# Round robot vacuum cleaner, entry range

**Who and why**
- For people in small flats with hard floors and thin rugs who want daily dust and hair gone, but won't pay the price of the larger robots.
- We sell it under our brand, and a contract factory builds it. Two body colours at launch, more later, from the same tools.

**What it must do**
- Clean a strip at least 200 mm wide at 0.2 m/s or more, and reach dirt along skirting boards.
- Find its own way, turn away from furniture and stop at stairs.
- Run 90 minutes on a charge, at about 12 W.
- Recharge within 4 hours.
- Cross door strips 3 mm high.
- Hold 0.2 litre and up to 0.1 kg of dirt.
- Start with one button, and show two digits and the state of charge on top.
- Stop its drives when lifted.

**Limits**
- Height 72 mm, to pass under low furniture.
- Rigid body 330 mm across. Soft parts may reach further.
- Mass 1.8 kg empty. It is carried in one hand, and nothing for carrying stands proud while it cleans.

**Fits with**
- Our 12 V, 1 A adaptor, with a 5.5 x 2.1 mm plug.

**Environment and care**
- Dry rooms, 5 to 40 °C, with long hair, fluff and fine dust.
- Dust is emptied and wound-up hair cleared without tools.
- The battery and other worn parts are changed with one screwdriver.

**Standards**
- IEC 60335-2-2 for the cleaner, and IEC 62133-2 for any lithium battery.

**Volume and cost**
- 60,000 a year.
- Factory cost of 30 USD at most, packed, for a shelf price near 80 USD.

# The design

## What the brief loads

With 0.1 kg of dirt the robot weighs about 1.65 kg, or 16.2 N. The hardest moment for a wheel is the 3 mm strip. If the two driven wheels carried everything, each would lift 8.1 N over an edge. On a 55 mm wheel the lever is 27.5 × sin 27° = 12.5 mm, so each needs 0.10 N·m.

Energy is 12 W × 1.5 h = 18 Wh. Two 18650 cells in series give 7.4 V × 3.0 Ah = 22.2 Wh, and lie flat in 19 mm.

## Layout under 72 mm and 30 dollars

| Choice | Taken | Alternative | Why it loses |
|---|---|---|---|
| Finding the way | Infrared pairs, random course | Laser turret | About 20 mm on a 65 mm body makes 85, and it breaks the cost |
| Contact | Wheel current shows a collision | Moving bumper | Another large moulding, springs and switches; cost decides |
| Pick-up | Roller, side brush and small fan | Suction alone | A fan that lifts grit unaided needs far more than its share of 12 W |
| Wheel reduction | Four small spur stages | Two stages of 8:1 | A 96-tooth gear is 48 mm across; on the axle, its case would hang about 1.5 mm over the floor |
| Dust box | Out through the underside | Out through the top | It would cut through the panel and its digits |

The body is 300 mm across. The wheels stand 220 mm apart, 10 mm behind the middle. Battery, main board and caster lie in front, so the weight falls ahead of the axle. The roller is ahead of the wheels, the dust box behind it, then the fan. The air needs no hose.

## Wheels that drop

Each motor, gear case and wheel forms one arm that swings about the motor's own axis, so its lead hardly moves. The axle is 46 mm from the pivot, and 15° gives 46 × sin 15° = 12 mm of drop. The tail of the case opens a switch 3° before the stop, which stops the drives when the robot is lifted.

The spring has 0.6 mm wire, an 8.4 mm mean diameter and five coils, for about 0.38 N/mm. Compressed by 13.9 mm it gives 5.3 N, or 5.3 × 33/46 = 3.8 N at the tyre. That is less than a wheel's share of the weight, so the arm rests on its upper stop in normal running.

The axle turns in two bronze bushes 14.4 mm apart. The tyre's middle overhangs the outer one by 6 mm, so that bush carries 8.1 × 20.4/14.4 = 11.5 N, under 1 MPa.

## Four kinds of drive

| Axis | Reduction and speed | Need | Available |
|---|---|---|---|
| Wheel | (34/12)⁴ = 64.4; 90 rpm, 0.26 m/s | 0.10 N·m on the strip | 0.08 running, 0.27 stalled |
| Roller | 5.7; 1,100 rpm | Bristle drag, to be measured | 0.02 N·m, or 1.2 N at the tips; peak 0.06 |
| Side brush | 30; 140 rpm | Bristle drag, to be measured | 0.015 N·m, or 0.3 N at the tips; peak 0.07 |
| Fan | Direct; 12,000 rpm | Carry loosened dust | 0.003 N·m; tip speed 25 m/s |

All gears are module 0.5. The wheel train's double gears come from one shape, in acetal and nylon by turns, so unlike plastics run together. At 0.27 N·m the last mesh carries 0.27/0.0085 = 32 N. With all of it on one tooth tip the root sees about 69 MPa. The output gear is therefore glass-filled nylon. The acetal pinion that drives it sees much the same, above acetal's yield of about 65 MPa. On a floor the tyre slips first, near 0.18 N·m at a friction of 0.8. A wedged wheel remains a risk, so before release the driver's limit of 1 A must come down or that pinion be made stronger.

## Getting dirt into the box

The roller's bristles touch the floor. Their wavy rows work dirt toward the duct in the middle. A rubber lip behind them leads it to a ramp, and ends 0.8 mm above the floor. The side brush reaches 21 mm past the rim and throws dirt inward.

A film flap keeps dust in when the fan stops. A screen and a pleated filter stand before the outlet. Flanges on the roller and a felt washer on the side brush keep hair from the bearings.

## A glossy top that also works

The digits and bars glow through a smoked panel, which has no openings over them. A black film beneath it passes light only at the strokes and bonds the panel down. The handle folds flush into a groove. At three times the robot's weight each 2.5 mm pin carries 24 N, or 2.5 MPa in double shear.

## Pieces and processes

At 60,000 a year moulds pay, and sharing them helps the cost aim. One gear case serves both sides turned over, one window shape serves three places, and one pinion serves four motors.

| Pieces | Material | Process | What it asks |
|---|---|---|---|
| Top shell | ABS | Moulded in a polished cavity | Colour comes from the resin, so a new colour needs no paint or tool |
| Tub | ABS | Moulded | Everything pulls up or down except the rear panel, which takes a slide |
| Panel, windows, dust box, handle | PC | Moulded | Clear, smoked or white; slides for the box's windows and the handle's pin holes |
| Roller and side brush gear cases | PA6 | Moulded | Plain bearings lie in the plastic itself |
| Pinions | Brass | Turned, hobbed | Bonded, so no pressing force goes through the motor |
| Wheel axles, caster stem | Steel C10C, zinc plated | Cold headed | Collars and heads are upset, not cut |
| Roller tube | ABS | Sawn from extruded tube, drilled | Its 51 holes point too many ways to core |
| Tyres | TPE | Moulded | Stretched over ten keys on the rim |
| Film, lip, gaskets, pads | PET, rubber, foam | Die cut | Flat outlines |

Motors, cells, switches, bushes, pins, filter, bristles and screws are bought. Wheels, roller and fan use the same size of brushed motor.

## Leads, assembly and service

Each lead has a keyed plug on the main board, and only leads of one kind have the same plug. The display lead is 250 mm long, so the top can lie beside the tub while it is plugged in.

Gear cases, fan and brush drive are built aside and lowered into the tub. The windows with their sensors and the main board follow, then the ring and the top, held by six screws from below. Battery, roller, guard, dust box and side brush go in last, from underneath.

The dust box unlatches by a pinch. The roller's guard hooks in on one side and latches on the other. The battery hatch has two screws and the side brush one.

## Against the brief

The changes required before release are not yet in the model: a side brush that snaps on without a screw, a caster that pulls out, faster wheel motors, relief for their last acetal pinion, and more room below the dust box's inlet.

- **Height 72 mm:** met, 65.
- **Width 330 mm:** met, 300.
- **Mass 1.8 kg:** 1.55 kg estimated; to be weighed.
- **Strip 200 mm:** the bristles sweep 230, from the roller's left end to the brush tip. Whether the roller gets all that the side brush throws in is to be tested.
- **Skirting boards:** the brush reaches 21 mm past the rim; pick-up to be tested.
- **Speed 0.2 m/s:** met at the pack's nominal 7.4 V, with 0.26. Near the end of a charge, at 6 V, it is just missed: the windings still take 0.28 × 7.4/1.3 = 1.6 V, which leaves 0.26 × 4.4/5.8 = 0.197. The wheel motors must therefore be wound for more than their present 6,200 rpm. A faster winding gives less torque per ampere, already only 0.27 N·m at the driver's limit of 1 A, so the speed at 6 V, the strip and the run time are then to be tested.
- **90 minutes at about 12 W:** to be tested. The wheel motors take 0.28 A each, and the whole robot 1.71 A, or 12.7 W. A fresh pack gives 3.0 Ah / 1.71 A = 105 minutes, so it can lose a seventh before it misses. Cells of 2.6 Ah would give 91, and fall short as soon as they age. The larger ones cost more, and need a charger whose timer runs past 3 hours but ends within 4.
- **Charge in 4 hours:** the charger gives 1 A and ends it once the current has tapered off, or at the latest after about 3.5, by a timer set by a capacitor. A timer of 3 hours would stop too soon, as 3.0 Ah takes that long even if the current never tapers. Whether the pack is full by then is to be tested. The socket takes the given plug.
- **3 mm strip:** the motors can do it briefly, above their running torque. The lip hangs lower than 3 mm and points forward, so it may catch; to be tested.
- **Dirt 0.2 litre:** not yet met. Ahead of the screen, 110 × 63 × 39 mm less the latch notches leaves about 0.24. But dirt that lies level covers the inlet, up to its top edge, at about 0.16, so the inlet must move up or the box grow. How full it gets before dirt blocks the inlet, and the latches with 0.1 kg, are to be tested.
- **Furniture and stairs:** twelve pairs look out and three look down; to be tested. Without a bumper, the robot will touch what the beams miss; whether the wheels' current then turns it away must be proved too.
- **Button, digits and charge display:** met, once the power switch at the rear is on.
- **One-hand carrying:** the handle folds flush; its strength is to be tested.
- **Stop when lifted:** a switch over each arm; to be tested.
- **Care:** partly missed. Dust and roller hair need no tools, but hair under the side brush means undoing its screw. That screw is 2.9 mm, as the hatch's are, so one screwdriver fits both; a 2.2 mm one would take a smaller cross bit. Hair wound round the caster's axle is out of reach, as the axle is pressed in and the caster's clip lies inside the tub. Before release the brush must snap on to its drive and pull off by hand, and the caster must pull out likewise. Still to be worked out is a catch within the brush hub's 7 mm, where a spring tongue is short and stiff, and a barb that the drive gear's tool can release. Its hold on rugs, and the fingers' grip on its sunken hub, are then to be tested. The robot must be turned over or lifted to take out the box.
- **Standards, and heat, hair and dust in use:** to be tested.
- **30 USD:** not costed; pieces, assembly and packing must be priced before release. Random navigation, no bumper, brushed motors, unpainted mouldings and shared tools serve it; the larger cells and their charger count against it.

design.py (build123d, millimetres) builds the pieces and their assembly, and ends with product, the parts list, where each made piece names the folder of its shop programs. Its other words: bodies: what moves as one, the first standing still; joins: how the copies of a body hold; joints: a tree, each at 0 in the pose drawn; holds_by: the pair that keeps a setting, or hand, or load; stops: copies that meet at the end of a range; couples: gears, screws, belts and cables; followers: pushed along until they touch; rolls: how it runs on the floor; springs: their two ends; cables: drawn only; order: each copy with the way it comes from, and how far; show: about six seconds of the product at work; along: threaded on before the wire is fixed; yearly: how many are made in a year; spec: the ratings, loads, sizes and flows of such a product; drives: what moves each axis; tools: tool points with their payload. Part 1 of 3:

FILE: design.py
"""Robot vacuum cleaner FD-RSW (C). +y is forward, +x the robot's right."""

import functools
import math

from build123d import *


# ---- Mouldings in general
WALL = 2.0
DRAFT = 1.0
RIB_DRAFT = 0.6
BOSS_D, PILOT_D, CLEAR_D = 6.0, 2.3, 3.3  # for 2.9 tapping screws
SMALL_BOSS_D, SMALL_PILOT_D, SMALL_CLEAR_D = 4.6, 1.75, 2.5  # for 2.2 tapping screws
BOARD_T = 1.6

# ---- Body
BODY_R = 150
UNDER_Z = 6  # underside of the tub
FLOOR_Z = UNDER_Z + WALL
RIM_Z = 47  # the tub's rim
SKIRT_Z = 49  # lower edge of the top shell
TUB_R = 148.8  # at the rim
RING_R = 149.8
SHELL_WALL, TUB_WALL = 2.5, 2.4
WALL_RIBS, FLOOR_RIB_H = (95, 104, 125, 135, 145, 157), 8  # degrees from the front, on each side
BAFFLE, BAFFLE_Z = (-78, -36.5, -105, -82), 22  # round the exhaust slots
CROWN_RIBS, CROWN_RIB_R, CROWN_RIB_Z = (137, 145, 163, 174), 97, 52  # under the top

# ---- Top: a faintly domed dish, a crown behind it and a scoop on each side
DISH_Z, DISH_R = 62.5, 6000  # apex, and radius of the dome
# degrees from the front: width of the dish's bank, then radius and height of the dish's edge, the crown's ridge, the scoop's bed and the outer crest
SCULPTURE = [
    (0, 16, 126, 61.2, 130, 61.0, 137, 60.2, 144, 58.0),
    (30, 16, 126, 61.2, 130, 61.0, 137, 60.0, 144, 57.6),
    (45, 17, 126, 61.5, 130, 61.2, 137, 59.6, 144, 56.8),
    (60, 19, 124, 62.2, 128, 61.8, 136, 59.2, 144, 56.2),
    (75, 19, 119, 63.2, 123, 62.8, 133, 59.2, 143.5, 57.0),
    (90, 15, 112, 64.2, 117, 63.8, 129, 58.6, 143, 60.6),
    (105, 18, 105, 64.8, 114, 64.0, 127, 57.4, 142.5, 63.6),
    (120, 17, 98.5, 65.1, 115, 63.6, 128.5, 56.6, 143, 63.6),
    (135, 14, 93, 65.2, 120, 62.6, 133, 56.2, 144, 60.6),
    (150, 11, 89, 65.2, 127.5, 61.2, 138, 56.0, 145, 56.0),
    (165, 10, 87, 65.2, 133, 60.0, 139.5, 58.2, 145, 56.0),
    (180, 10, 86, 65.2, 133, 60.0, 139.5, 58.8, 145, 56.4),
]
PANEL = ((-8.6, 8), 86, 72.2, 900, 24, -74.4)  # middle and radius of its right side, front and its radius, corner radius, tail
PANEL_GAP = 0.2
PANEL_Z, FILM_T = 60.4, 0.1  # the panel's flat underside, and the black film beneath it
HANDLE_OUTER = ((0, 15), 98, 96.7, 3000, 42)
HANDLE_INNER = ((0, 10), 83.6, 77.7, 1200, 29)
HANDLE_END_Y, HANDLE_GAP, HANDLE_END_GAP = 22.4, 0.5, 1.6
HANDLE_WALL, HANDLE_ROOF = 2.3, 1.8
HANDLE_RIB = (5.1, 6.4)  # two ribs run the handle's length, this far in from its edges
KNUCKLE = (80.8, 96.6, 32)  # the legs run straight beside their pins: inside, outside, and as far as this y
GROOVE_Z = 54  # the handle lies on this floor
PIVOT_X, PIVOT_Y, PIVOT_Z, HANDLE_PIN_D, HANDLE_PIN_L = 88.7, 27.4, 57.6, 2.5, 22
KEEPER_Z = 58.3  # two posts of the tub shut the handle's pins in
HOLLOW_Y, HOLLOW_R, HOLLOW_DEPTH, HOLLOW_BLEND = 76, 72, 10.2, 3  # ball that scoops the finger hollow, and the round on its rim
BUTTON_Y, BUTTON_W, BUTTON_H, BUTTON_TOP, COLLAR, COLLAR_Z = 52, 23, 16.6, 63.2, 2.2, 58
DIGIT_Y, DIGIT_PITCH, DIGIT_W, DIGIT_H, DIGIT_LEAN, STROKE = 11.7, 14.4, 10.8, 19, 6, 2.3
BARS_X, BARS_Y, BAR_PITCH, BAR_W, BAR_H = 23, 31.7, 4.7, 3.2, 6.4
DISPLAY_FIELD = [(-17, 17, -1, 24.5), (12, 32, 22, 37.5)]  # under the digits and under the bars
DISPLAY_BOARD, DISPLAY_Z = (-28, 38, -4, 66), 54.3  # its top face
DISPLAY_SCREWS = [(-23, 17), (33, 15), (-20, 61), (20, 61)]
GUIDE_PEGS, GUIDE_PEG_D, PEG_HOLE_D = [(-14.5, 22), (29.5, 24.5)], (2, 1.6), 2.1  # locate the light guide and the reflector on the board; the thin one only stops them turning
REFLECTOR_T, GUIDE_T, KEY_H, KEY_TRAVEL = 2.9, 1.05, 5, 0.25
BUTTON_PLAY, BUTTON_FOOT = 0.3, 56.5  # the play over its flange keeps the key from being held down
WINDOW_ANGLES, WINDOW_HALF, WINDOW_Z = (0, 54.5, -54.5), 56.5, 35  # the right one mirrors the left
PANE_R, PANE_T, PANE_TOP = 148.5, 1.7, RIM_Z - 0.1
OBSTACLE_Y, OBSTACLE_Z, OBSTACLE_L, OBSTACLE_W, OBSTACLE_SCREW_X = 132, 40, 103, 11.6, 29.5  # front face of the board behind each window
OBSTACLE_EYES, EYE_HALF = (15, 44), 3.2  # reflex pairs on each side of a window's middle; from a pair's screen to its lamp and its receiver
MASK_Z = (-0.1, -1.5)  # faces of the black plate over that board
PILLARS = [(136, 27.5), (136, 87), (128, 152)]  # radius and degrees from the front, on each side
PILLAR_Z, PILLAR_BORE = 42, 7.6

# ---- Gears: module 0.5, shifted so that small pinions aren't undercut
MODULE, SHIFT, BACKLASH = 0.5, 0.3, 0.08
PINION_T, WHEEL_T, ROLLER_T, BRUSH_T = 12, 34, 24, 66
MESH = MODULE * (PINION_T + WHEEL_T) / 2
GEAR_PIN_D, GEAR_PIN_SEAT, GEAR_BORE, PINION_BORE = 2, 1.97, 2.1, 2.03
DISC_W, LONG_W, PINION_W = 2.5, 4.5, 3.5  # faces of a double gear's wheel, of an output gear, of a motor pinion
DOUBLE_L, LEVEL, FIRST_LEVEL = 7.5, 3, 2.7
CASE_WALL, CASE_MOTOR_R = 1.6, 14
PIN_CAP = 1.2  # shuts a gear's pin in

# ---- Motors: 370 can (24.4 x 31, two M3 17 apart) and flat 300 can (two M2 17 apart)
CAN_D, CAN_SCREW, SHAFT_D, SHAFT_END_D = 24.4, 8.5, 2, 2.02  # the fan motor's shaft is knurled at its end
CAN_370 = dict(length=31, boss=(6.4, 1.5), thread=3, shaft=10)
CAN_300 = dict(length=12.3, boss=(6, 1.2), thread=2, shaft=8)

WHEEL_X, AXLE_Y, WHEEL_D, WHEEL_W, RIM_D = 110, -10, 55, 16, 47
AXLE_Z = WHEEL_D / 2
ARM, ARM_HALF, ARM_NOSE, ARM_DEPTH = 4 * MESH, 12.5, 57.6, 17
ARM_X, ARM_Y, DROP = 94, AXLE_Y - ARM, 15  # the motor's seat, the pivot, degrees of drop
ARM_SCREWS = [(-10.4, 0), (ARM + 8.1, 8.9), (ARM + 8.1, -8.9)]
AXLE_D, AXLE_END_D, BUSH_D, BUSH_L, BUSH_LEVELS = 4, 3.6, 8, 4, (-12, 2.4)
AXLE_SEAT = (-22.3, -12.3)  # the wheel's seat, along the motor's axis
TRUNNION_D, TRUNNION_L, TRUNNION_SEAT, COLLAR_D, COLLAR_L = 4, 8, 4, 27.6, 4.5
WELL = [(74.5, 94.5, -80, 3), (90, 104, -40, 3), (99.5, 119.5, -40, 19)]  # over the gear case, its bearing neck and the wheel
WELL_WALL, HOOD_Z, HOOD_TOP = 1.7, 47.6, 56.7
HOOD_ROUND = 2  # inside the outer edge of the wheel's arch, which passes under the top's scoop
HOOD_SCREWS = [(126.7, -16), (84.5, -87.2), (67.3, -48)]
SPRING_U, SPRING_W, SPRING_D, SPRING_WIRE, SPRING_COILS, SPRING_FREE = 33, 14, 9, 0.6, 5, 21.5
DROP_SWITCH_X, DROP_SWITCH_Y, LEVER_TRAVEL = 87.5, -68.5, 10.5
TAIL_L, TAIL_HALF = 21.5, 7.75  # the gear case's tail rises as the wheel drops, and trips the switch 3 degrees before the stop
DROP_SWITCH = (12.8, 5.8, 6.5)  # length, width and height of the microswitch
TREADS, RIM_KEYS, RIM_KEY = 20, 10, (8, 4, 1.2)  # keys round the middle of the rim: length, width, height

# ---- Roller: 5.7 to 1 through an idler
ROLLER_Y, ROLLER_D, ROLLER_X = 30, 34, (-81, 57)  # its tube's ends
ROLLER_Z = ROLLER_D / 2
TUBE_D, TUBE_BORE, FLANGE_D, PLUG_L, SQUARE = 16, 7, 20, 9, 5
TUFT_D, TUFT_DEPTH, TUFT_ROWS, TUFTS, TUFT_PITCH, TUFT_WAVE = 2.4, 3.2, 3, 17, 7.8, 45
TUFT_ROOT = 2.5  # with its wire anchor, a tuft is wider than its hole
CHAMBER, CHAMBER_Z, DUCT_HALF, DAM_Z = (-92, 63, 11.2, 48.8), 35.5, 47.3, 20
CAP_X, CAP_HALF = (-91.2, -84.8), 7
DRIVE_X, DRIVE_TILT, DRIVE_DEPTH = 66, 32, 11
DRIVE_OUT = 2 * MESH + MODULE * (WHEEL_T + ROLLER_T) / 2
DRIVE_SCREWS = [(-10.6, 0), (DRIVE_OUT - 4.5, 8.7), (DRIVE_OUT - 4.5, -8.7)]
DRIVE_FEET, DRIVE_FOOT_Z = [(85, 30), (85, 44)], 20
GUARD, GUARD_EARS, EAR_X, TONGUE = (-96.6, 63, 8.75, 57), [(2.75, 9.1), (50.6, 57)], 66.75, 2  # its recess; two ears on the right, whose tongues hook over the tub's floor
GUARD_LATCH, GUARD_LATCH_Z, GUARD_LATCH_T, GUARD_POCKET_X = (-101, -94.4, 31, 56.75), 25, 1.6, -116  # a U-spring on the left
GUARD_BARB_REACH, GUARD_BARB_RAKE = 1.2, 22  # the barbs' faces lie along their swing, so that they spring in over the ledges
DUCT_DRAFT = 5  # lets the ramp swing in
MOUTH, LIP_T, LIP_SLOPE = (-84, 60, 14.5, 45), 1, 55  # the lip lies on a tangent to the bristles
LIP = (2 - MOUTH[1], -2 - MOUTH[0], -6.3, 4.4)  # along its slope, from the guard's lower edge; it stays clear of the floor

# ---- Side brush
BRUSH_AT, BRUSH_R, BRUSH_ARMS = (103, 68), 48, 4
BRUSH_MESH = MODULE * (PINION_T + BRUSH_T) / 2  # two such stages give 30 to 1
BRUSH_TRAIN = (122, 160)  # directions from the brush to the double gear, and on to the motor
BRUSH_RECESS_R, BRUSH_CASE_Z, BRUSH_LID_Z, BRUSH_WALL = 19, 14.5, 23.8, 1.8
BRUSH_LID_SCREWS, BRUSH_FEET = [(7, -19.6), (-19, 35.5)], [(-5, -24.2), (-47.5, 26.5)]  # from the brush's axis
BRUSH_SQUARE, BRUSH_JOURNAL, HUB_Z, HUB_ARM = 5.2, 8, (5, 12), 13.5
HUB_PARTING, HUB_COUNTERBORE = 9, 2.6
FELT_D, FELT_BORE = BRUSH_JOURNAL + 6.4, BRUSH_JOURNAL + 0.2
BRUSH_TUFT, BRUSH_TIP_D = (7.5, 9.7, 24), 4  # radius and height of its root, degrees of droop

# ---- Dust box, 0.3 litre, and fan
BIN, BIN_Z, BIN_WALL = (-57, 57, -71, 7.1), 49, 1.8
BAY, BAY_Z = (-57.6, 57.6, -71.6, 9), 49.5
INLET, OUTLET, GASKET_W, GASKET_T = (-45, 45, 20.5, 34.5), (-35, 35, 17, 41), 5, 3  # x and z
FLAP = (INLET[0] - 2, INLET[1] + 2, INLET[2] - 2, INLET[3] + 7)
FLAP_T = 0.05  # 40 Pa lift it by 8
FILTER_HALF, FILTER_Z, FILTER_T, SCREEN_T = 41, (10.8, 46.8), 7, 1.8
FILTER_Y = BIN[2] + BIN_WALL + 2.75  # its rear face, at the floor
SCREEN = (-FILTER_HALF, FILTER_HALF, *FILTER_Z)
LATCH_Y, LATCH_X, LATCH_Z, LATCH_T, BARB = (-45, -13), (49.7, 56.7), 29, 2, 0.8  # a U-spring in each side of the cup's waist
LATCH_MIDDLE, WAIST_X = sum(LATCH_Y) / 2, LATCH_X[0] - 0.3
FINGER_X, FINGER_HALF, FINGER_Z, RIDGE = 73, 10, 22, 1  # a pocket beside each latch, and a ridge for the fingertip to pull on
CATCH_Z, CATCH_HALF, CATCH_DEPTH, THUMB_TAB, THUMB_ROOM = 26, 3, 1.2, (6.5, 45), (10, 9)  # the lid's own catches: half width and top of a tab; depth and half width of the room behind it
FAN_Z, FAN_Y, FAN_DEPTH, PLENUM = 33.5, -94.1, 14.7, 4.8  # the motor's seat
IMPELLER_D, BLADES, FAN_EYE = 40, 7, 18
FAN_SADDLE_Y, ROLLER_SADDLE_X = -118, 42  # ribs that take a knock on the two motors
FAN_SCREWS, FAN_FEET, FAN_FOOT_Z, FAN_PAD_D, FAN_PAD_T = [(-25.4, 5), (-21.8, -14.2), (25.4, 5)], [(18, -100), (-18, -100)], 23, 9.6, 1.5

# ---- Caster, battery, boards, rear panel
CASTER_Y, CASTER_D, CASTER_W, TRAIL, CASTER_WELL_R, CASTER_WELL_Z, STEM_D, STEM_TOP = 111.5, 16, 11, 7, 16, 24, 4, 38
FORK_Z, FORK_D, CLIP_GROOVE = 19, 29, 3.2
THRUST_D, THRUST_H = 5.8, 0.6  # a small collar on the fork's hub bears the load, so that it swivels easily
PACK, PACK_X, PACK_Y = (68, 37, 19), -63, 80.5  # two 18650 cells side by side
PACK_BAY, PACK_BAY_Z, PACK_PAD, PACK_PAD_T = (-97.4, -21, 61.7, 99.3), 28.4, (-28, 28, -14, 14), 2
HATCH_SCREWS = [(-101.8, 74), (-16.6, 74)]
MAIN_BOARD, MAIN_Z = (-82, 28, 54, 106), 36
MAIN_SCREWS = [(-78, 65), (-78, 96), (24, 63), (11, 101.5)]
CLIFFS, CLIFF_Z, CLIFF_L, CLIFF_W, CLIFF_SCREW, CLIFF_PLUG = [(0, 137, 0), (124, 39, -90), (-124, 39, -90)], 15.5, 32, 12, -12.5, 11.5
REAR_Y, REAR_HALF, REAR_TOP, REAR_Z, SWITCH_X, JACK_X, REAR_T = -139, 33, 28, 18.5, 21, -22, 1.7

# keyed JST plugs on the main board: place, direction of the row, pins, series. Only leads of one kind share a plug
PLUGS = {
    "left wheel": (-65, 58.5, 0, 7, "PH"), "fan": (-39.5, 58.5, 0, 2, "XH"), "display": (-26, 58.5, 0, 6, "PH"), "switch": (-8, 58.5, 0, 3, "PH"), "right wheel": (9.5, 58.5, 0, 7, "PH"),
    "roller": (23.5, 70, 90, 2, "PH"), "brush": (23.5, 79.5, 90, 2, "ZH"), "right cliff": (23.5, 89, 90, 4, "PH"), "right eye": (20.8, 101.5, 180, 5, "PH"),
    "front cliff": (1.5, 101.5, 180, 4, "PH"), "front eye": (-12, 101.5, 180, 5, "PH"), "left eye": (-64, 101.5, 180, 5, "PH"), "socket": (-77.5, 86.5, 270, 3, "XH"), "left cliff": (-77.5, 74.5, 270, 4, "PH"),
    "battery": (-25, 90, 270, 5, "XH"),  # under the board: it is pulled from the battery's bay
}
PLUG_PITCH, PLUG_H = {"ZH": 1.5, "PH": 2, "XH": 2.5}, {"ZH": 5.6, "PH": 6, "XH": 9.8}
DISPLAY_PLUG = (-12, 34)


# ================================================================ Features
def polar(r, degrees, about=(0, 0)):
    return about[0] + r * math.cos(math.radians(degrees)), about[1] + r * math.sin(math.radians(degrees))


def lean(height, draft=DRAFT):
    """How far a drafted wall moves over that height."""
    return height * math.tan(math.radians(draft))


def drafted(sketch, z0, z1, draft=DRAFT):
    """Each face of the sketch as a prism that has its size at z0 and narrows toward z1."""
    solids = [Solid.extrude(face, (0, 0, abs(z1 - z0))) for face in sketch.faces()]
    if draft:
        solids = [solid.draft([f for f in solid.faces() if abs(f.normal_at().Z) < 0.5], Plane.XY, draft) for solid in solids]
    return [Pos(0, 0, z0) * (solid if z1 > z0 else solid.mirror(Plane.XY)) for solid in solids]


def prism(sketch, z0, z1, draft=DRAFT, mode=Mode.ADD):
    add(drafted(sketch, z0, z1, draft), mode=mode)


def pocket(sketch, z0, z1, draft=DRAFT):
    prism(sketch, z0, z1, draft, Mode.SUBTRACT)


def boxes(*spans, r=0, grow=0):
    """A sketch of rectangles (x0, x1, y0, y1) with round corners, grown all round."""
    with BuildSketch() as sketch:
        for x0, x1, y0, y1 in spans:
            with Locations(((x0 + x1) / 2, (y0 + y1) / 2)):
                size = abs(x1 - x0) + 2 * grow, abs(y1 - y0) + 2 * grow
                RectangleRounded(*size, r + grow) if r else Rectangle(*size)
    return sketch.sketch


def discs(d, *places):
    with BuildSketch() as sketch:
        with Locations(*(places or [(0, 0)])):
            Circle(d / 2)
    return sketch.sketch


def outline(points, r=0):
    with BuildSketch() as sketch:
        Polygon(*points, align=None)
        if r:
            fillet(sketch.vertices(), r)
    return sketch.sketch


def cones(places, d, z0, z1, draft=RIB_DRAFT):
    """Round posts, d across at z0 and narrowing toward z1."""
    high, way = abs(z1 - z0), (0, 0, 1 if z1 > z0 else -1)
    planes = [Plane((x, y, z0), x_dir=(1, 0, 0), z_dir=way) for x, y in places]
    return [Solid.make_cone(d / 2, d / 2 - lean(high, draft), high, p) if draft else Solid.make_cylinder(d / 2, high, p) for p in planes]


def posts(places, d, z0, z1, draft=RIB_DRAFT):
    add(cones(places, d, z0, z1, draft))


def bosses(places, d, z0, z1):
    """Posts that are d across at their free end z1."""
    posts(places, d + 2 * lean(abs(z1 - z0), RIB_DRAFT), z0, z1)


def holes(places, d, z0, z1, draft=0):
    add(cones(places, d, z0, z1, draft), mode=Mode.SUBTRACT)


def lead_in(places, d, z, way, size=0.3):
    """Chamfers the mouths, at z, of holes that run up (1) or down (-1)."""
    holes(places, d + 2 * size, z, z + way * (size + 0.1), 45)


def bores(places, d, z0, z1, draft=0):
    """Holes with a lead-in at their mouths, z0."""
    holes(places, d, z0, z1, draft)
    lead_in(places, d, z0, 1 if z1 > z0 else -1)


def pilots(places, d, z0, z1):
    """Cored holes for tapping screws, d across where the thread grips."""
    bores(places, d + 0.06, z0, z1, RIB_DRAFT)


def seats(places, d, z0, z1):
    """For a pressed bush or pin: a long lead-in, then 3 without draft."""
    holes(places, d, z0, z1)
    holes(places, d + 0.4, z0, z1 + (2.9 if z0 > z1 else -2.9), math.degrees(math.atan(0.2 / (abs(z1 - z0) - 2.9))))


def rod(d, start, end):
    way = Vector(end) - Vector(start)
    return Solid.make_cylinder(d / 2, way.length, Plane(start, z_dir=way))


def section(points, plane):
    """A flat face through the points, on that plane."""
    return Face(Wire.make_polygon([plane.from_local_coords(p) for p in points]))


def turned(points, mode=Mode.ADD):
    """Revolves a profile of (radius, z) about z."""
    revolve(section(points, Plane.XZ), Axis.Z, mode=mode)


def slab(points, plane, length):
    return Solid.extrude(section(points, plane), plane.z_dir * length)


def both_sides(*places):
    return [(side * x, y) for x, y in places for side in (1, -1)]


def both_spans(*spans):
    return [(side * x0, side * x1, y0, y1) for x0, x1, y0, y1 in spans for side in (1, -1)]


def merged(*sketches, less=()):
    with BuildSketch() as sketch:
        for one in sketches:
            add(one)
        for one in less:
            add(one, mode=Mode.SUBTRACT)
    return sketch.sketch


def wrapped(circles, grow=0.0):
    """The outline of a band round circles (x, y, r), listed anticlockwise."""
    normals = []
    for (x0, y0, r0), (x1, y1, r1) in zip(circles, circles[1:] + circles[:1]):
        normals.append(math.degrees(math.atan2(y1 - y0, x1 - x0) - math.acos((r0 - r1) / math.hypot(x1 - x0, y1 - y0))))
    arcs = [[polar(r + grow, normals[k - 1] + f * ((normals[k] - normals[k - 1]) % 360), (x, y)) for f in (0, 0.5, 1)] for k, (x, y, r) in enumerate(circles)]
    with BuildSketch() as sketch:
        with BuildLine():
            for k, arc in enumerate(arcs):
                Line(arcs[k - 1][2], arc[0])
                ThreePointArc(*arc)
        make_face()
    return sketch.sketch


def block(span, z0, z1, draft=0.0, r=0, grow=0):
    return drafted(boxes(span, r=r, grow=grow), z0, z1, draft)[0]


def countersinks(places, z, way=1):
    """For 2.9 countersunk screws that go up (1) or down (-1) from the face at z."""
    holes(places, CLEAR_D, z, z + 3 * way)
    holes(places, 5.9, z, z + 1.4 * way, 45)


def toothed(teeth, shift):
    """Involute spur gear, 20 degrees, with a tooth on +x and rounded roots."""
    pitch, pressure = MODULE * teeth / 2, math.radians(20)
    base, tip, root = pitch * math.cos(pressure), pitch + MODULE * (1 + shift), pitch - MODULE * (1.25 - shift)
    involute = lambda a: math.tan(a) - a
    thick = MODULE * (math.pi / 2 + 2 * shift * math.tan(pressure)) - BACKLASH
    half = lambda r: math.degrees(thick / (2 * pitch) + involute(pressure) - involute(math.acos(min(base / r, 1))))
    foot = root + 0.24 * MODULE
    flank, step = (foot, (max(foot, base) + tip) / 2 - 0.1, tip), 360 / teeth
    edges = []
    for middle in (k * step for k in range(teeth)):
        edges.append(Edge.make_three_point_arc(*(polar(r, middle - half(r)) for r in flank)))
        edges.append(Edge.make_three_point_arc(*(polar(tip, middle + f * half(tip)) for f in (-1, 0, 1))))
        edges.append(Edge.make_three_point_arc(*(polar(r, middle + half(r)) for r in flank[::-1])))
        edges.append(Edge.make_three_point_arc(polar(foot, middle + half(foot)), polar(root, middle + step / 2), polar(foot, middle + step - half(foot))))
    return Face(Wire(edges))


def meshing(angle, teeth, direction, other_teeth):
    """How far a gear is turned to mesh with one that is turned by angle, and from which it lies in that direction."""
    return direction + 180 + (180 - (angle - direction) * teeth) / other_teeth


# ================================================================ Top shell, panel, handle, button
def dish_z(r):
    return DISH_Z - DISH_R + math.sqrt(DISH_R**2 - r**2)


def dome(down=0.0):
    """The ball whose cap is the dish, or lies that far under it."""
    return Pos(0, 0, DISH_Z - DISH_R) * Rot(0, 90, 0) * Rot(0, 0, 37) * Solid.make_sphere(DISH_R - down)


def sculpture_at(angle):
    """The row of SCULPTURE at any angle, on smooth curves through the table."""
    rows = [(-SCULPTURE[1][0], *SCULPTURE[1][1:]), *SCULPTURE, (360 - SCULPTURE[-2][0], *SCULPTURE[-2][1:])]
    angle = abs((angle + 180) % 360 - 180)
    k = max(i for i in range(1, len(rows) - 2) if rows[i][0] <= angle)
    before, a, b, after = rows[k - 1 : k + 3]
    step = b[0] - a[0]
    t = (angle - a[0]) / step
    slope = lambda p, q, i: step * (q[i] - p[i]) / (q[0] - p[0])
    return [(1 + 2 * t) * (1 - t) ** 2 * a[i] + t * (1 - t) ** 2 * slope(before, b, i) + t * t * (3 - 2 * t) * b[i] + t * t * (t - 1) * slope(a, after, i) for i in range(1, len(a))]


def top_section(angle, wall):
    """Half the top's section at that angle from the front, lying wall under the skin."""
    bank, edge_r, edge_z, ridge_r, ridge_z, bed_r, bed_z, crest_r, crest_z = sculpture_at(angle)
    foot, crown, flank = edge_r - bank, ridge_r - edge_r, bed_r - ridge_r
    rise, fall = edge_z - dish_z(edge_r), ridge_z - bed_z
    poles = [(r, dish_z(r)) for r in (30, 55, foot - 8, foot + 0.3 * bank)]
    poles += [(edge_r - 1.2, edge_z - 1.7 * rise / bank), (edge_r + 0.4, edge_z), (edge_r + crown / 2, (edge_z + ridge_z) / 2 + crown**2 / 2000), (ridge_r - 0.6, ridge_z)]
    poles += [(ridge_r + 1.4, ridge_z - 2 * fall / (flank + 2)), (bed_r, bed_z), (0.35 * bed_r + 0.65 * crest_r, 0.25 * bed_z + 0.75 * crest_z)]
    poles = [(r, z - wall) for r, z in poles]
    poles += [(crest_r - 0.4 * wall, crest_z - wall), (BODY_R - 0.8 - wall, 0.4 * crest_z + 0.6 * SKIRT_Z + 1 - 0.4 * wall), (BODY_R - 0.05 - wall, SKIRT_Z + 1), (BODY_R + 0.05 - wall, SKIRT_Z - 3)]
    place = lambda r, z: Vector(*polar(r, 90 - angle), z)
    spans = len(poles) - 2
    skin = Edge.make_bspline([place(*p) for p in poles], [0, 0, *range(spans + 1), spans, spans], 2)
    corners = [poles[-1], (poles[0][0], poles[-1][1]), poles[0]]
    return Wire([skin, *(Edge.make_line(place(*p), place(*q)) for p, q in zip(corners, corners[1:]))])


@functools.cache
def top_body(wall=0.0):
    """The solid under the top's skin, or under a skin that lies wall inside it. It reaches 1 past the skirt if it is the room."""
    with BuildPart() as body:
        add(Solid.make_loft([top_section(7.5 * k, wall) for k in range(-2, 27)]))
        prism(boxes((0, 160, -160, 160)), SKIRT_Z - bool(wall), 70, 0, Mode.INTERSECT)
        mirror(about=Plane.YZ)
        posts([(0, 0)], 70, SKIRT_Z - bool(wall), DISH_Z - 1 - wall, 0)
    return body.part


def bridging(a, b, r):
    """The circle of radius r, on the right, that touches circles a and b (middle, radius) from inside."""
    apart = b[0] - a[0]
    reach_a, reach_b = a[1] - r, b[1] - r
    along = (reach_a**2 - reach_b**2 + apart.length**2) / (2 * apart.length)
    foot, aside = a[0] + apart.normalized() * along, Vector(-apart.Y, apart.X).normalized() * math.sqrt(reach_a**2 - along**2)
    return max(foot + aside, foot - aside, key=lambda v: v.X), r


def flat_fronted(side, side_r, front, front_r, corner_r, tail, grow=0.0):
    """A symmetric oval of tangent arcs: tail, side, corner, and a nearly straight front."""
    flank, nose = (Vector(side), side_r), (Vector(0, front - front_r), front_r)
    chain = [flank, bridging(flank, nose, corner_r), nose]
    if side[0]:
        tail_r = (side_r + side[1] - tail) / 2 - side[0] ** 2 / (2 * (side_r - side[1] + tail))
        chain.insert(0, (Vector(0, tail + tail_r), tail_r))
    ways = [Vector(0, -1), *(((b[0] - a[0]) * (a[1] - b[1])).normalized() for a, b in zip(chain, chain[1:])), Vector(0, 1)]
    halves = [[middle + way.normalized() * (r + grow) for way in (u, u + v, v)] for (middle, r), u, v in zip(chain, ways, ways[1:])]
    flip = lambda p: Vector(-p.X, p.Y)
    with BuildSketch() as sketch:
        with BuildLine():
            ThreePointArc(flip(halves[0][2]), halves[0][0], halves[0][2])
            ThreePointArc(halves[-1][0], halves[-1][2], flip(halves[-1][0]))
            for arc in halves[1:-1]:
                ThreePointArc(*arc)
                ThreePointArc(*map(flip, arc))
        make_face()
    return sketch.sketch


def panel_plan(grow=0.0):
    return flat_fronted(*PANEL, grow)


def handle_plan(grow=0.0, end=HANDLE_END_Y):
    inside, outside, straight = KNUCKLE
    outer, inner = flat_fronted(*HANDLE_OUTER, 0, grow), flat_fronted(*HANDLE_INNER, 0, -grow)
    legs, ahead = boxes(*both_spans((inside - grow, PIVOT_X + 1, 0, straight + 1))), boxes((-outside - grow, outside + grow, end, BODY_R))
    with BuildSketch() as sketch:
        add(outer)
        add(inner, mode=Mode.SUBTRACT)
        add(legs)
        add(ahead, mode=Mode.INTERSECT)
    return sketch.sketch


def button_plan(grow=0.0):
    """A cushion: four bulging sides with round corners."""
    w, h, bulge = BUTTON_W / 2 + grow, BUTTON_H / 2 + grow, 1.6
    with BuildSketch() as sketch:
        with BuildLine():
            corners = [(sx * (w - bulge), BUTTON_Y + sy * (h - bulge)) for sx, sy in ((1, -1), (1, 1), (-1, 1), (-1, -1))]
            middles = [(w, BUTTON_Y), (0, BUTTON_Y + h), (-w, BUTTON_Y), (0, BUTTON_Y - h)]
            for k in range(4):
                ThreePointArc(corners[k], middles[k], corners[(k + 1) % 4])
        make_face()
        fillet(sketch.vertices(), 4.5 + grow)
    return sketch.sketch


def segments():
    """Middle, length and direction of each lit stroke: two digits of seven (a to g), then the three battery bars."""
    slant, out = math.tan(math.radians(DIGIT_LEAN)), []
    for middle in (-DIGIT_PITCH / 2, DIGIT_PITCH / 2):
        for u, v in ((0, 2), (1, 1), (1, -1), (0, -2), (-1, -1), (-1, 1), (0, 0)):
            y = v * DIGIT_H / 4
            out.append(((middle + u * DIGIT_W / 2 + slant * y, DIGIT_Y + y), DIGIT_H / 2 if u else DIGIT_W, 90 - DIGIT_LEAN if u else 0))
    return out + [((BARS_X + k * BAR_PITCH, BARS_Y), BAR_H, 90) for k in (-1, 0, 1)]


def segment_plan(grow=0.0):
    with BuildSketch() as sketch:
        for k, (at, length, angle) in enumerate(segments()):
            with Locations(Location(at, angle)):
                if k < 14:
                    tip, side = length / 2 - 1.25 + 1.4 * grow, STROKE / 2 + grow
                    Polygon((tip, 0), (tip - side, side), (side - tip, side), (-tip, 0), (side - tip, -side), (tip - side, -side), align=None)
                else:
                    RectangleRounded(length + 2 * grow, BAR_W + 2 * grow, 0.6 + grow)
    return sketch.sketch


def finger_ball(grow=0.0):
    return Pos(0, HOLLOW_Y, dish_z(HOLLOW_Y + 25) - HOLLOW_DEPTH + HOLLOW_R) * Rot(0, 90, 0) * Rot(0, 0, 180) * Solid.make_sphere(HOLLOW_R + grow)


def pillar_places():
    return both_sides(*(polar(r, 90 - angle) for r, angle in PILLARS))


@functools.cache
def top_recesses():
    """What the polished half of the tool sinks into the top: panel seat, handle groove, finger hollow, and the openings in them."""
    groove_end, sill = HANDLE_END_Y - HANDLE_END_GAP, PIVOT_Y + PIVOT_Z - GROOVE_Z
    with BuildPart() as seat:
        prism(panel_plan(PANEL_GAP), PANEL_Z - FILM_T, 70, 0)
        pocket(button_plan(COLLAR), GROOVE_Z, dish_z(BUTTON_Y), 0)
        prism(button_plan(0.45), 70, GROOVE_Z)
        prism(boxes(*DISPLAY_FIELD, grow=-1), GROOVE_Z, 65, 0)
        posts(DISPLAY_SCREWS, SMALL_PILOT_D, DISPLAY_Z, 65, 0)
    with BuildPart() as groove:
        prism(handle_plan(HANDLE_GAP + 0.15, groove_end - 0.1), 66, GROOVE_Z - WALL - 1)
        pocket(boxes((-BODY_R, BODY_R, sill, BODY_R)), GROOVE_Z - WALL - 1, GROOVE_Z, 0)
        pocket(boxes(*both_spans((PIVOT_X - 1.1, PIVOT_X + 1.1, PIVOT_Y - 2.2, sill + 1))), GROOVE_Z - WALL - 1, PIVOT_Z)  # cradles under the pins
        add([rod(HANDLE_PIN_D + 0.1, (side * (PIVOT_X - 2), PIVOT_Y, PIVOT_Z), (side * (PIVOT_X + 2), PIVOT_Y, PIVOT_Z)) for side in (1, -1)])
        add(finger_ball() & block((-50, 50, HANDLE_OUTER[2] - 1, 130), GROOVE_Z + 0.2, 70))
    return [*seat.solids(), *groove.solids()]


def top_bosses():
    with BuildPart() as part:
        bosses(pillar_places(), BOSS_D, 62, PILLAR_Z)
        pilots(pillar_places(), PILOT_D, PILLAR_Z, 62)
    return part.part


def crown_ribs():
    r, top = CROWN_RIB_R, 64
    with BuildPart() as ribs:
        turned([(r - 0.85, top), (r - 0.7, CROWN_RIB_Z), (r + 0.7, CROWN_RIB_Z), (r + 0.85, top)])
        prism(boxes((-BODY_R, BODY_R, -BODY_R, -r / 2 - 10)), CROWN_RIB_Z, top, 0, Mode.INTERSECT)
        spoke = block((-0.8, 0.8, r, BODY_R - 1), top, CROWN_RIB_Z, RIB_DRAFT)
        add([Rot(0, 0, side * angle) * spoke for angle in CROWN_RIBS for side in (1, -1)])
    return ribs.part


@functools.cache
def top_room():
    """The room under the top, which the tool's core fills."""
    groove_end, slot = HANDLE_END_Y - HANDLE_END_GAP, HANDLE_PIN_D / 2 + 0.05
    with BuildPart() as room:
        add(top_body(SHELL_WALL))
        pocket(panel_plan(PANEL_GAP + WALL), PANEL_Z - FILM_T - WALL, 70, 0)  # under the panel's seat
        pocket(handle_plan(HANDLE_GAP + 0.15 + WALL, groove_end + 0.5), 66, GROOVE_Z - WALL)  # round the groove
        add(finger_ball(SHELL_WALL) & block((-50, 50, HANDLE_OUTER[2] + 1, 130), GROOVE_Z - WALL + 0.1, 70), mode=Mode.SUBTRACT)
        pocket(button_plan(COLLAR), COLLAR_Z, 62, 0)  # seat of the button's flange
        holes(DISPLAY_SCREWS, SMALL_BOSS_D + 0.2, 62, DISPLAY_Z, RIB_DRAFT)
        add(top_bosses(), mode=Mode.SUBTRACT)
        add(crown_ribs(), mode=Mode.SUBTRACT)
        stop = PIVOT_X - HANDLE_PIN_L / 2 - 0.2
        pocket(boxes(*both_spans((stop - 1.6, stop + 1.2, PIVOT_Y - 3, PIVOT_Y + 3))), 59.5, PIVOT_Z - 2)  # the pins slide in as far as these stops
        for x in (side * middle for side in (1, -1) for middle in (stop + 3, PIVOT_X + 9)):  # slots in the groove's cheeks, under the pins
            add(rod(2 * slot, (x - 3, PIVOT_Y, PIVOT_Z), (x + 3, PIVOT_Y, PIVOT_Z)))
            add(slab([(PIVOT_Y - slot - 0.12, 51), (PIVOT_Y + slot + 0.12, 51), (PIVOT_Y + slot, PIVOT_Z), (PIVOT_Y - slot, PIVOT_Z)], Plane.YZ.offset(x - 3), 6))
    return room.part


@functools.cache
def top_skin():
    with BuildPart() as skin:
        add(top_body())
        add(top_recesses(), mode=Mode.SUBTRACT)
        fillet(skin.faces().filter_by(GeomType.SPHERE).edges().group_by(Axis.Z, tol_digits=1)[-1], HOLLOW_BLEND)
    return skin.part


def top_boss_ends():
    return top_bosses() & block((-BODY_R, BODY_R, -BODY_R, BODY_R), PILLAR_Z, SKIRT_Z)


def make_top_shell():
    with BuildPart() as shell:
        add(top_skin())
        add(top_room(), mode=Mode.SUBTRACT)
        add(top_boss_ends())
    return shell.part


def make_panel():
    """One unbroken smoked lens, through which the strokes glow."""
    with BuildPart() as panel:
        prism(merged(panel_plan(), less=[button_plan(COLLAR + 0.1)]), PANEL_Z, 70, 0)
        add(dome(), mode=Mode.INTERSECT)
    return panel.part


def make_panel_film():
    """Black and adhesive on both faces: it bonds and seals the panel, and passes light at the strokes only."""
    with BuildPart() as film:
        prism(merged(panel_plan(), less=[button_plan(COLLAR + 0.1), segment_plan()]), PANEL_Z - FILM_T, PANEL_Z, 0)
    return film.part


def make_light_guide():
    foot = DISPLAY_Z + REFLECTOR_T
    with BuildPart() as guide:
        prism(segment_plan(0.15), foot + GUIDE_T, PANEL_Z - FILM_T - 0.05, RIB_DRAFT)
        prism(boxes(*DISPLAY_FIELD, r=1), foot, foot + GUIDE_T, 0)
        for at, d in zip(GUIDE_PEGS, GUIDE_PEG_D):
            posts([at], d, foot, DISPLAY_Z - BOARD_T, RIB_DRAFT)
    return guide.part


def make_reflector():
    with BuildPart() as reflector:
        with BuildSketch(Plane.XY.offset(DISPLAY_Z)):
            add(boxes(*DISPLAY_FIELD, r=1))
            with Locations(*(Location(at, angle) for at, _, angle in segments())):  # a cell for each lamp
                RectangleRounded(5.4, 2.4, 0.5, mode=Mode.SUBTRACT)
        extrude(amount=REFLECTOR_T)
        holes(GUIDE_PEGS, PEG_HOLE_D, DISPLAY_Z, DISPLAY_Z + REFLECTOR_T)
    return reflector.part


def make_button():
    shoulder, roof = COLLAR_Z - BUTTON_PLAY, BUTTON_TOP - 1.5
    with BuildPart() as button:
        prism(button_plan(0.05), shoulder, BUTTON_TOP)
        fillet(button.faces().sort_by(Axis.Z)[-1].edges(), 0.8)
        prism(button_plan(1.6), BUTTON_FOOT, shoulder, 0)  # flange
        pocket(button_plan(-1.3), BUTTON_FOOT, roof)
        posts([(0, BUTTON_Y)], 2.6, roof, DISPLAY_Z + KEY_H, 0)  # bears on the key switch
    return button.part


def handle_body():
    with BuildPart() as body:
        prism(handle_plan(0.1), GROOVE_Z, 66)
        add(dome(), mode=Mode.INTERSECT)
        fillet(body.faces().filter_by(GeomType.SPHERE).edges(), 0.6)
    return body.part


def handle_pin_holes():
    """A sliding fit for the smooth pins, with a lead-in on the outside."""
    d, mouth = HANDLE_PIN_D + 0.1, KNUCKLE[1] - PIVOT_X
    with BuildPart() as core:
        turned([(0, -10), (d / 2, -10), (d / 2 + 0.1, mouth - 0.5), (d / 2 + 0.6, mouth), (d / 2 + 0.6, 10), (0, 10)])
    return [Plane((side * PIVOT_X, PIVOT_Y, PIVOT_Z), z_dir=(side, 0, 0)) * core.part for side in (1, -1)]


def make_handle():
    with BuildPart() as channel:
        prism(handle_plan(0.1 - HANDLE_WALL, HANDLE_END_Y - 2), GROOVE_Z, 66)
        add(dome(HANDLE_ROOF), mode=Mode.INTERSECT)
        pocket(merged(handle_plan(-HANDLE_RIB[0], HANDLE_END_Y - 3), less=[handle_plan(-HANDLE_RIB[1], HANDLE_END_Y - 4)]), 61, GROOVE_Z, RIB_DRAFT)
        for angle in range(-60, 61, 20):  # cross ribs
            add(Rot(0, 0, angle) * block((-0.65, 0.65, 60, 120), 62, GROOVE_Z + 1.5, RIB_DRAFT), mode=Mode.SUBTRACT)
    with BuildPart() as handle:
        add(handle_body())
        add(channel.part, mode=Mode.SUBTRACT)
        add(handle_pin_holes(), mode=Mode.SUBTRACT)
    return handle.part


def make_trim_ring():
    inside, spigot, skirt = TUB_R - 4.8, TUB_R - TUB_WALL - 0.2, BODY_R - SHELL_WALL - 0.3
    with BuildPart() as ring:
        turned([(inside + 0.15, RIM_Z - 2.5), (spigot - 0.3, RIM_Z - 2.5), (spigot, RIM_Z), (RING_R, RIM_Z), (RING_R, SKIRT_Z),
                (skirt, SKIRT_Z), (skirt - 0.7, SKIRT_Z + 1.3), (inside + 0.15, SKIRT_Z + 1.3), (inside, RIM_Z)])
    return ring.part


def make_window():
    """As the front one stands."""
    inside, flange = PANE_R - PANE_T, PANE_R - PANE_T - 2.4
    with BuildPart() as window:
        add(drafted(merged(discs(2 * PANE_R), less=[discs(2 * inside)]), WINDOW_Z, PANE_TOP, 0)[0] & block((-WINDOW_HALF, WINDOW_HALF, 0, 160), 0, 60))
        for outside, reach in ((inside + 0.5, WINDOW_HALF), (TUB_R - TUB_WALL - 0.35, WINDOW_HALF + 3)):  # flanges behind the wall
            band = drafted(merged(discs(2 * outside), less=[discs(2 * flange)]), WINDOW_Z, RIM_Z - 3, 0)[0]
            add([band & block(span, 0, 60) for span in both_spans((WINDOW_HALF - 2, reach, 0, 160))])
        reach = math.sqrt(inside**2 - OBSTACLE_SCREW_X**2) - OBSTACLE_Y
        for side in (1, -1):  # bosses of the sensor board
            seat = Plane((side * OBSTACLE_SCREW_X, OBSTACLE_Y, OBSTACLE_Z), z_dir=(0, 1, 0))
            add(Solid.make_cone(SMALL_BOSS_D / 2, SMALL_BOSS_D / 2 + 0.15, reach + 0.8, seat))
            add(Solid.make_cone(SMALL_PILOT_D / 2 + 0.05, SMALL_PILOT_D / 2 - 0.08, reach - 0.5, seat), mode=Mode.SUBTRACT)
    return window.part


def make_sensor_mask():
    """Black, between a sensor board (z = 0, y up) and its pane: a screen parts each lamp from its receiver, and a roof shades them from the white ring."""
    half, (back, front), roof, reach = OBSTACLE_L / 2, MASK_Z, RIM_Z - 2.7 - OBSTACLE_Z, PANE_R - PANE_T - 0.05
    screens = both_spans(*((x - 0.75, x + 0.75, WINDOW_Z + 0.3 - OBSTACLE_Z, roof) for x in OBSTACLE_EYES))
    with BuildPart() as mask:
        prism(boxes((-half, half, roof - 1.35, roof), *screens), front, OBSTACLE_Y - PANE_R, RIB_DRAFT)
        add(rod(2 * reach, (0, -10, OBSTACLE_Y), (0, 10, OBSTACLE_Y)), mode=Mode.INTERSECT)
        prism(boxes((-half, half, -OBSTACLE_W / 2, roof)), back, front, 0)
        pocket(boxes(*both_spans(*((x - 2.1, x + 2.1, -2.6, 2.6) for eye in OBSTACLE_EYES for x in (eye - EYE_HALF, eye + EYE_HALF))), r=1), back, front, 0)
        holes(both_sides((OBSTACLE_SCREW_X, 0)), SMALL_BOSS_D + 0.35, back, front)  # the window's bosses locate it
        pocket(boxes((-5.5, 5.5, -1.2, 1.2), r=1), back, front, 0)  # for the tails of the plug
    return mask.part


# ================================================================ Tub and what closes it from below
def cliff_places():
    return [Pos(x, y) * Rot(0, 0, angle) for x, y, angle in CLIFFS]


def cliff_screws():
    return [polar(CLIFF_SCREW, angle, (x, y)) for x, y, angle in CLIFFS]


def brush_feet():
    return [(BRUSH_AT[0] + x, BRUSH_AT[1] + y) for x, y in BRUSH_FEET]


def chamber(grow=0.0):
    body = block(CHAMBER, UNDER_Z, CHAMBER_Z + grow, RIB_DRAFT, grow=grow)
    return body.fillet(ROLLER_D / 2 + grow, [body.edges().filter_by(Axis.X).group_by(Axis.Z)[-1].sort_by(Axis.Y)[-1]])


def guard_plan(grow=0.0):
    (rear, _), front = GUARD_EARS
    return boxes(GUARD, (BAY[1], EAR_X, rear, MOUTH[2]), (BAY[1], EAR_X, *front), grow=grow)


def duct(grow=0.0):
    """From the roller to the dust box."""
    low, high = DUCT_HALF + grow, DUCT_HALF + grow - lean(CHAMBER_Z - UNDER_Z, DUCT_DRAFT)
    return slab([(-low, UNDER_Z), (low, UNDER_Z), (high, CHAMBER_Z), (-high, CHAMBER_Z)], Plane.XZ.offset(-CHAMBER[2] - 2), CHAMBER[2] - BAY[3] + 4)


def guard_barbs():
    """From and to, along y."""
    y0, y1 = GUARD_LATCH[2:]
    return [(y0 + 0.2, y0 + 2.8), (y1 - 2.8, y1 - 0.2)]


def bin_barbs():
    return [(LATCH_Y[0] + 0.4, LATCH_Y[0] + 3.4), (LATCH_Y[1] - 3.4, LATCH_Y[1] - 0.4)]


def hatch_plan(grow=0.0):
    (left, y), (right, _) = HATCH_SCREWS
    return merged(boxes(PACK_BAY, r=2, grow=grow + 1.8), boxes((left - 4.5, right + 4.5, y - 5, y + 5), r=4, grow=grow))


def tub_wells(grow=0.0):
    """The rooms that open toward the floor. Grown by a wall, they are the humps inside the tub."""
    rooms = [chamber(grow), block(BAY, UNDER_Z, BAY_Z + grow, RIB_DRAFT, 4, grow), block(PACK_BAY, UNDER_Z, PACK_BAY_Z + grow, RIB_DRAFT, 2, grow)]
    x0, x1, y0, y1 = GUARD_LATCH
    fingers = both_spans((BAY[1] - 6, FINGER_X - grow / 4, LATCH_MIDDLE - FINGER_HALF, LATCH_MIDDLE + FINGER_HALF))
    rooms += drafted(boxes(*fingers, r=3, grow=grow), UNDER_Z, FINGER_Z + grow, RIB_DRAFT)
    rooms += [block((x0, x1, y0, y1), UNDER_Z, GUARD_LATCH_Z + 1.2 + grow, RIB_DRAFT, grow=grow + 0.4), block((GUARD_POCKET_X + grow / 4, x0 + 4, y0 + 4, y1 - 4), UNDER_Z, FINGER_Z - 2 + grow, RIB_DRAFT, 3, grow)]
    rooms += drafted(merged(guard_plan(grow), boxes((BAY[0] - 1.6, GUARD[1], *GUARD_EARS[0]), grow=grow)), UNDER_Z, FLOOR_Z + grow, 0) + drafted(hatch_plan(grow), UNDER_Z, FLOOR_Z + grow, 0)
    rooms += cones([(0, CASTER_Y)], 2 * (CASTER_WELL_R + grow), UNDER_Z, CASTER_WELL_Z + grow, DRAFT)
    rooms += cones([BRUSH_AT], 2 * (BRUSH_RECESS_R + grow), UNDER_Z, BRUSH_CASE_Z - WALL + grow, DRAFT)
    return rooms + cones(pillar_places(), PILLAR_BORE + 2 * grow, UNDER_Z, PILLAR_Z - WALL + grow)


def bay_lead_in(z, half):
    """Eases the inlet's gasket and the cup's ribs past an edge of the bay's front wall."""
    y = BAY[3]
    return slab([(y - 0.2, z), (y + 1.1, z), (y - 0.2, z + 1.8)], Plane.YZ.offset(-half), 2 * half)


def motor_saddles():
    y, z = polar(DRIVE_OUT, DRIVE_TILT, (ROLLER_Y, ROLLER_Z))
    x = ROLLER_SADDLE_X
    fan = block((-7, 7, FAN_SADDLE_Y - 0.9, FAN_SADDLE_Y + 0.9), FLOOR_Z, FAN_Z - 9.5, RIB_DRAFT) - rod(CAN_D + 0.6, (0, FAN_SADDLE_Y - 2, FAN_Z), (0, FAN_SADDLE_Y + 2, FAN_Z))
    return fan, block((x - 0.9, x + 0.9, y - 7.5, y + 7.5), FLOOR_Z, z - 9.2, RIB_DRAFT) - rod(CAN_D + 0.4, (x - 2, y, z), (x + 2, y, z))


def tub_standoffs():
    """Places, height, foot, and whether they take the small screw."""
    roof = PACK_BAY_Z + 0.5
    return [(both_sides(*HOOD_SCREWS), AXLE_Z, UNDER_Z, False), (DRIVE_FEET, DRIVE_FOOT_Z, UNDER_Z, False), (brush_feet(), BRUSH_LID_Z - WALL, UNDER_Z, False),
            (FAN_FEET, FAN_FOOT_Z - FAN_PAD_T, UNDER_Z, False), (cliff_screws(), CLIFF_Z, UNDER_Z, True),
            (MAIN_SCREWS[:2], MAIN_Z, roof, True), (MAIN_SCREWS[2:3], MAIN_Z, UNDER_Z, True), (MAIN_SCREWS[3:], MAIN_Z, CASTER_WELL_Z + 0.5, True)]

def tub_cores():
    """Further hollows that the lower half of the tool forms: ducts, lead-ins, screw holes, and the insides of tall bosses."""
    rooms = [duct(), bay_lead_in(FLOOR_Z, BAY[1] - 4.2), block(BAY, UNDER_Z, UNDER_Z + 1.6, 38, 4, 1), *cones([BRUSH_AT], 2 * BRUSH_RECESS_R + 3.2, UNDER_Z, UNDER_Z + 1.8, 45)]
    rooms += (block((CHAMBER[1] - 2, DRIVE_X + 2, ROLLER_Y - 6.5, ROLLER_Y + 6.5), UNDER_Z, ROLLER_Z + 6.5, RIB_DRAFT) & chamber(WALL)).solids()  # the roller's drive end passes here
    rooms += cones(HATCH_SCREWS, PILOT_D + 0.1, UNDER_Z, 16.8)
    for places, top, foot, small in tub_standoffs():
        if top - foot > 12:
            rooms += cones(places, 2.7 if small else 3.2, UNDER_Z, top - (8 if small else 10.5))
    return rooms


def rear_recess():
    """Formed by a slide that draws out backward: the recess, and the holes of the power switch and the charge socket."""
    face = Plane((0, REAR_Y, 0), x_dir=(-1, 0, 0), z_dir=(0, 1, 0))
    with BuildPart() as recess:
        prism(boxes((-REAR_HALF - 0.3, REAR_HALF + 0.3, UNDER_Z - 4, REAR_TOP + 0.3), r=2), -17, 0)
        prism(boxes((-SWITCH_X - 6.8, -SWITCH_X + 6.8, REAR_Z - 4.25, REAR_Z + 4.25)), 0, REAR_T + 0.5, 0)  # cut-out 13.5 x 8.5 of the rocker switch
        posts([(-JACK_X, REAR_Z)], 8.2, 0, REAR_T + 0.5, 0)  # M8 panel socket for a 5.5 x 2.1 plug
    return face * recess.part


def tub_outside(inset=0.0):
    lift = min(inset, WALL)
    with BuildPart() as drum:
        posts([(0, 0)], 2 * (TUB_R - inset), RIM_Z, UNDER_Z + lift, DRAFT)
        fillet(drum.faces().sort_by(Axis.Z)[0].edges(), 3 - lift)
    return drum.part


def pivot_notches(side):
    """Half in the tub and half in the hood: the bearings of the gear case's pin and of its collar."""
    at = lambda x: (side * x, ARM_Y, AXLE_Z)
    return [rod(TRUNNION_D + 0.2, at(WELL[0][0] - 4), at(WELL[0][0] + 1)), rod(COLLAR_D + 0.3, at(ARM_X - 1), at(ARM_X + COLLAR_L + 1))]


def drop_stop_y():
    """Where the gear case's belly meets the floor's edge at full drop."""
    return ARM_Y + (AXLE_Z - FLOOR_Z - ARM_HALF / math.cos(math.radians(DROP))) / math.tan(math.radians(DROP))


def make_tub():
    case_well, _, wheel_well = WELL
    with BuildPart() as tub:
        add(tub_outside())
        add(tub_outside(TUB_WALL), mode=Mode.SUBTRACT)
        notch = block((-WINDOW_HALF - 0.35, WINDOW_HALF + 0.35, 100, 160), RIM_Z, WINDOW_Z, RIB_DRAFT)
        add([Rot(0, 0, angle) * notch for angle in WINDOW_ANGLES], mode=Mode.SUBTRACT)
        add(tub_wells(WALL))
        add(block((-REAR_HALF - WALL, REAR_HALF + WALL, -160, REAR_Y + REAR_T + lean(REAR_Z - UNDER_Z, RIB_DRAFT)), UNDER_Z, REAR_TOP + WALL + 0.3, RIB_DRAFT) & tub_outside(1))

        # walls round the wheel modules, and webs to the hoods' bosses
        wells = both_spans(*WELL)
        prism(merged(boxes(*wells, grow=WELL_WALL + 0.2), less=[boxes(*wells, grow=-0.2)]), FLOOR_Z, AXLE_Z, RIB_DRAFT)
        (x0, y0), (x1, y1), (x2, y2) = HOOD_SCREWS
        webs = (wheel_well[1] + 1, x0, y0 - 0.8, y0 + 0.8), (x1 - 0.8, x1 + 0.8, y1, case_well[2] - 1), (x2, case_well[0] - 1, y2 - 0.8, y2 + 0.8)
        prism(boxes(*both_spans(*webs)), FLOOR_Z, AXLE_Z - 1, RIB_DRAFT)

        # floor and wall ribs, props behind the windows, hoods of the cliff sensors
        lengthwise = [(x - 0.8, x + 0.8, y0, y1) for x, y0, y1 in ((36.5, -134, -92), (58, -131, -105), (78, -118, -81), (30, 106, 138), (48, 106, 132))]
        crosswise = [(x0, x1, y - 0.8, y + 0.8) for x0, x1, y in ((78, 112, -88.8), (0, 98, -105), (36.5, 76, -118), (30, 52, 112))]
        prism(boxes(*both_spans(*lengthwise, *crosswise), (-14, 48, 83.2, 84.8), (-14, 46, 70, 71.6)), FLOOR_Z, FLOOR_Z + FLOOR_RIB_H, RIB_DRAFT)
        left, right, rear, front = BAFFLE
        prism(boxes((left, left, rear, front), (left, right, rear, rear), (right, right, rear, FAN_Y - 2), grow=1), FLOOR_Z, BAFFLE_Z, RIB_DRAFT)  # turns the fan's air to the exhaust slots
        rib = block((-1, 1, TUB_R - 7.5, TUB_R - 1.5), FLOOR_Z - 1, RIM_Z - 4, RIB_DRAFT)
        add([Rot(0, 0, side * angle) * rib for angle in WALL_RIBS for side in (1, -1)])
        prism(boxes(*both_spans((BAY[1] + 6.7, BAY[1] + 8.5, LATCH_MIDDLE - 5, LATCH_MIDDLE + 5))), FINGER_Z + 1, BAY_Z - 4, RIB_DRAFT)  # keep the leads beside the dust box's bay
        keeper = PIVOT_X + HANDLE_PIN_L / 2 + 0.05
        prism(boxes(*both_spans((keeper, keeper + 2.3, PIVOT_Y - 3, PIVOT_Y + 2.4))), FLOOR_Z, KEEPER_Z, RIB_DRAFT)
        prism(boxes(*both_spans((keeper + 1, keeper + 7, PIVOT_Y - 1.3, PIVOT_Y + 0.7))), FLOOR_Z, RIM_Z, RIB_DRAFT)
        prop = block((-0.95, 0.95, TUB_R - 5, TUB_R - 1), FLOOR_Z - 1, WINDOW_Z + 3, RIB_DRAFT) & cones([(0, 0)], 2 * (PANE_R - PANE_T - 0.1), 0, RIM_Z, 0)[0]
        add([Rot(0, 0, angle + side * 16) * prop for angle in WINDOW_ANGLES for side in (1, -1)])
        add([at * block((-7.5, 7.5, -5.2, 5.2), FLOOR_Z, CLIFF_Z, DRAFT, 2) for at in cliff_places()])

        # bosses
        add([post for places, top, foot, small in tub_standoffs() for post in cones(places, (SMALL_BOSS_D if small else BOSS_D) + 2 * lean(top - foot, RIB_DRAFT), foot, top)])
        bosses(HATCH_SCREWS, BOSS_D, FLOOR_Z, 18.3)
        add(motor_saddles())
        bosses([(0, CASTER_Y)], STEM_D + 4, CASTER_WELL_Z, STEM_TOP)
        add(tub_wells() + tub_cores(), mode=Mode.SUBTRACT)
        add(rear_recess(), mode=Mode.SUBTRACT)

        # slot of the roller's end cap
        x0, x1 = CHAMBER[0] - 1, CAP_X[1] - 0.8
        prism(boxes(*((x0, x1, ROLLER_Y + side * CAP_HALF, ROLLER_Y + side * (CAP_HALF + 2)) for side in (1, -1))), CHAMBER_Z + 0.5, FLOOR_Z + 0.3, RIB_DRAFT)
        prism(boxes((x0, x1, ROLLER_Y - 0.9, ROLLER_Y + 0.9)), CHAMBER_Z + 0.5, ROLLER_Z + CAP_HALF + 0.1, RIB_DRAFT)

        # openings that the upper half of the tool forms
        cuts = pivot_notches(1) + pivot_notches(-1)
        cuts += drafted(boxes(*both_spans((case_well[0] + 0.3, WHEEL_X, drop_stop_y(), case_well[3] - 0.3), (wheel_well[0] + 0.3, wheel_well[1] - 0.3, wheel_well[2] + 0.3, wheel_well[3] - 0.3))), UNDER_Z, FLOOR_Z, 0)
        cuts += drafted(boxes(*both_spans(*((42 + 6 * k, 45 + 6 * k, -103, -83.5) for k in range(6))), r=1.4), UNDER_Z, FLOOR_Z, 0)  # exhaust
        cuts += [at * block(span, CLIFF_Z, UNDER_Z, DRAFT, 0.8) for at in cliff_places() for span in both_spans((0.7, 2 * EYE_HALF - 0.4, -3.8, 3.8))]  # a well each for lamp and receiver
        cuts += [block((-42.5, 42.5, BAY[2] - 4, BAY[2] + 3.2), BAY_Z + WALL, FLOOR_Z, RIB_DRAFT)]  # for the fan's mouth
        x, y = PLUGS["battery"][:2]
        cuts += [block((x - 4, x + 3.7, y - 8, y + 8), PACK_BAY_Z + WALL, PACK_BAY_Z, RIB_DRAFT)]  # for the battery's plug
        cuts += drafted(boxes(*both_spans(*((BAY[1] - 1.4, BAY[1] + 3.4, y0 - 0.9, y1 + 0.9) for y0, y1 in bin_barbs()))), BAY_Z + WALL, FLOOR_Z, RIB_DRAFT)  # ledges of the latches
        cuts += drafted(boxes(*((GUARD_LATCH[0] - 3.2, GUARD_LATCH[0] + 0.6, y0 - 0.5, y1 + 0.5) for y0, y1 in guard_barbs())), GUARD_LATCH_Z + 1.2 + WALL, FLOOR_Z, RIB_DRAFT)
        cuts += drafted(boxes(*((EAR_X - 5.5, EAR_X + TONGUE + 1, y0 + 0.5, y1 - 0.5) for y0, y1 in GUARD_EARS)), FLOOR_Z + WALL, FLOOR_Z, 0)  # for the guard's tongues
        cuts += cones([BRUSH_AT], FELT_D + 0.8, UNDER_Z, BRUSH_CASE_Z, 0) + cones(pillar_places(), CLEAR_D, UNDER_Z + 20, PILLAR_Z, 0)
        cuts += cones([(0, CASTER_Y)], STEM_D + 0.15 + 2 * lean(STEM_TOP - CASTER_WELL_Z, RIB_DRAFT), STEM_TOP, CASTER_WELL_Z)  # the caster's socket
        for places, top, _, small in tub_standoffs():
            d = SMALL_PILOT_D if small else PILOT_D
            cuts += cones(places, d + 0.06, top, top - (6 if small else 8.7)) + cones(places, d + 0.6, top, top - 0.4, 45)
        add(cuts, mode=Mode.SUBTRACT)
    return tub.part
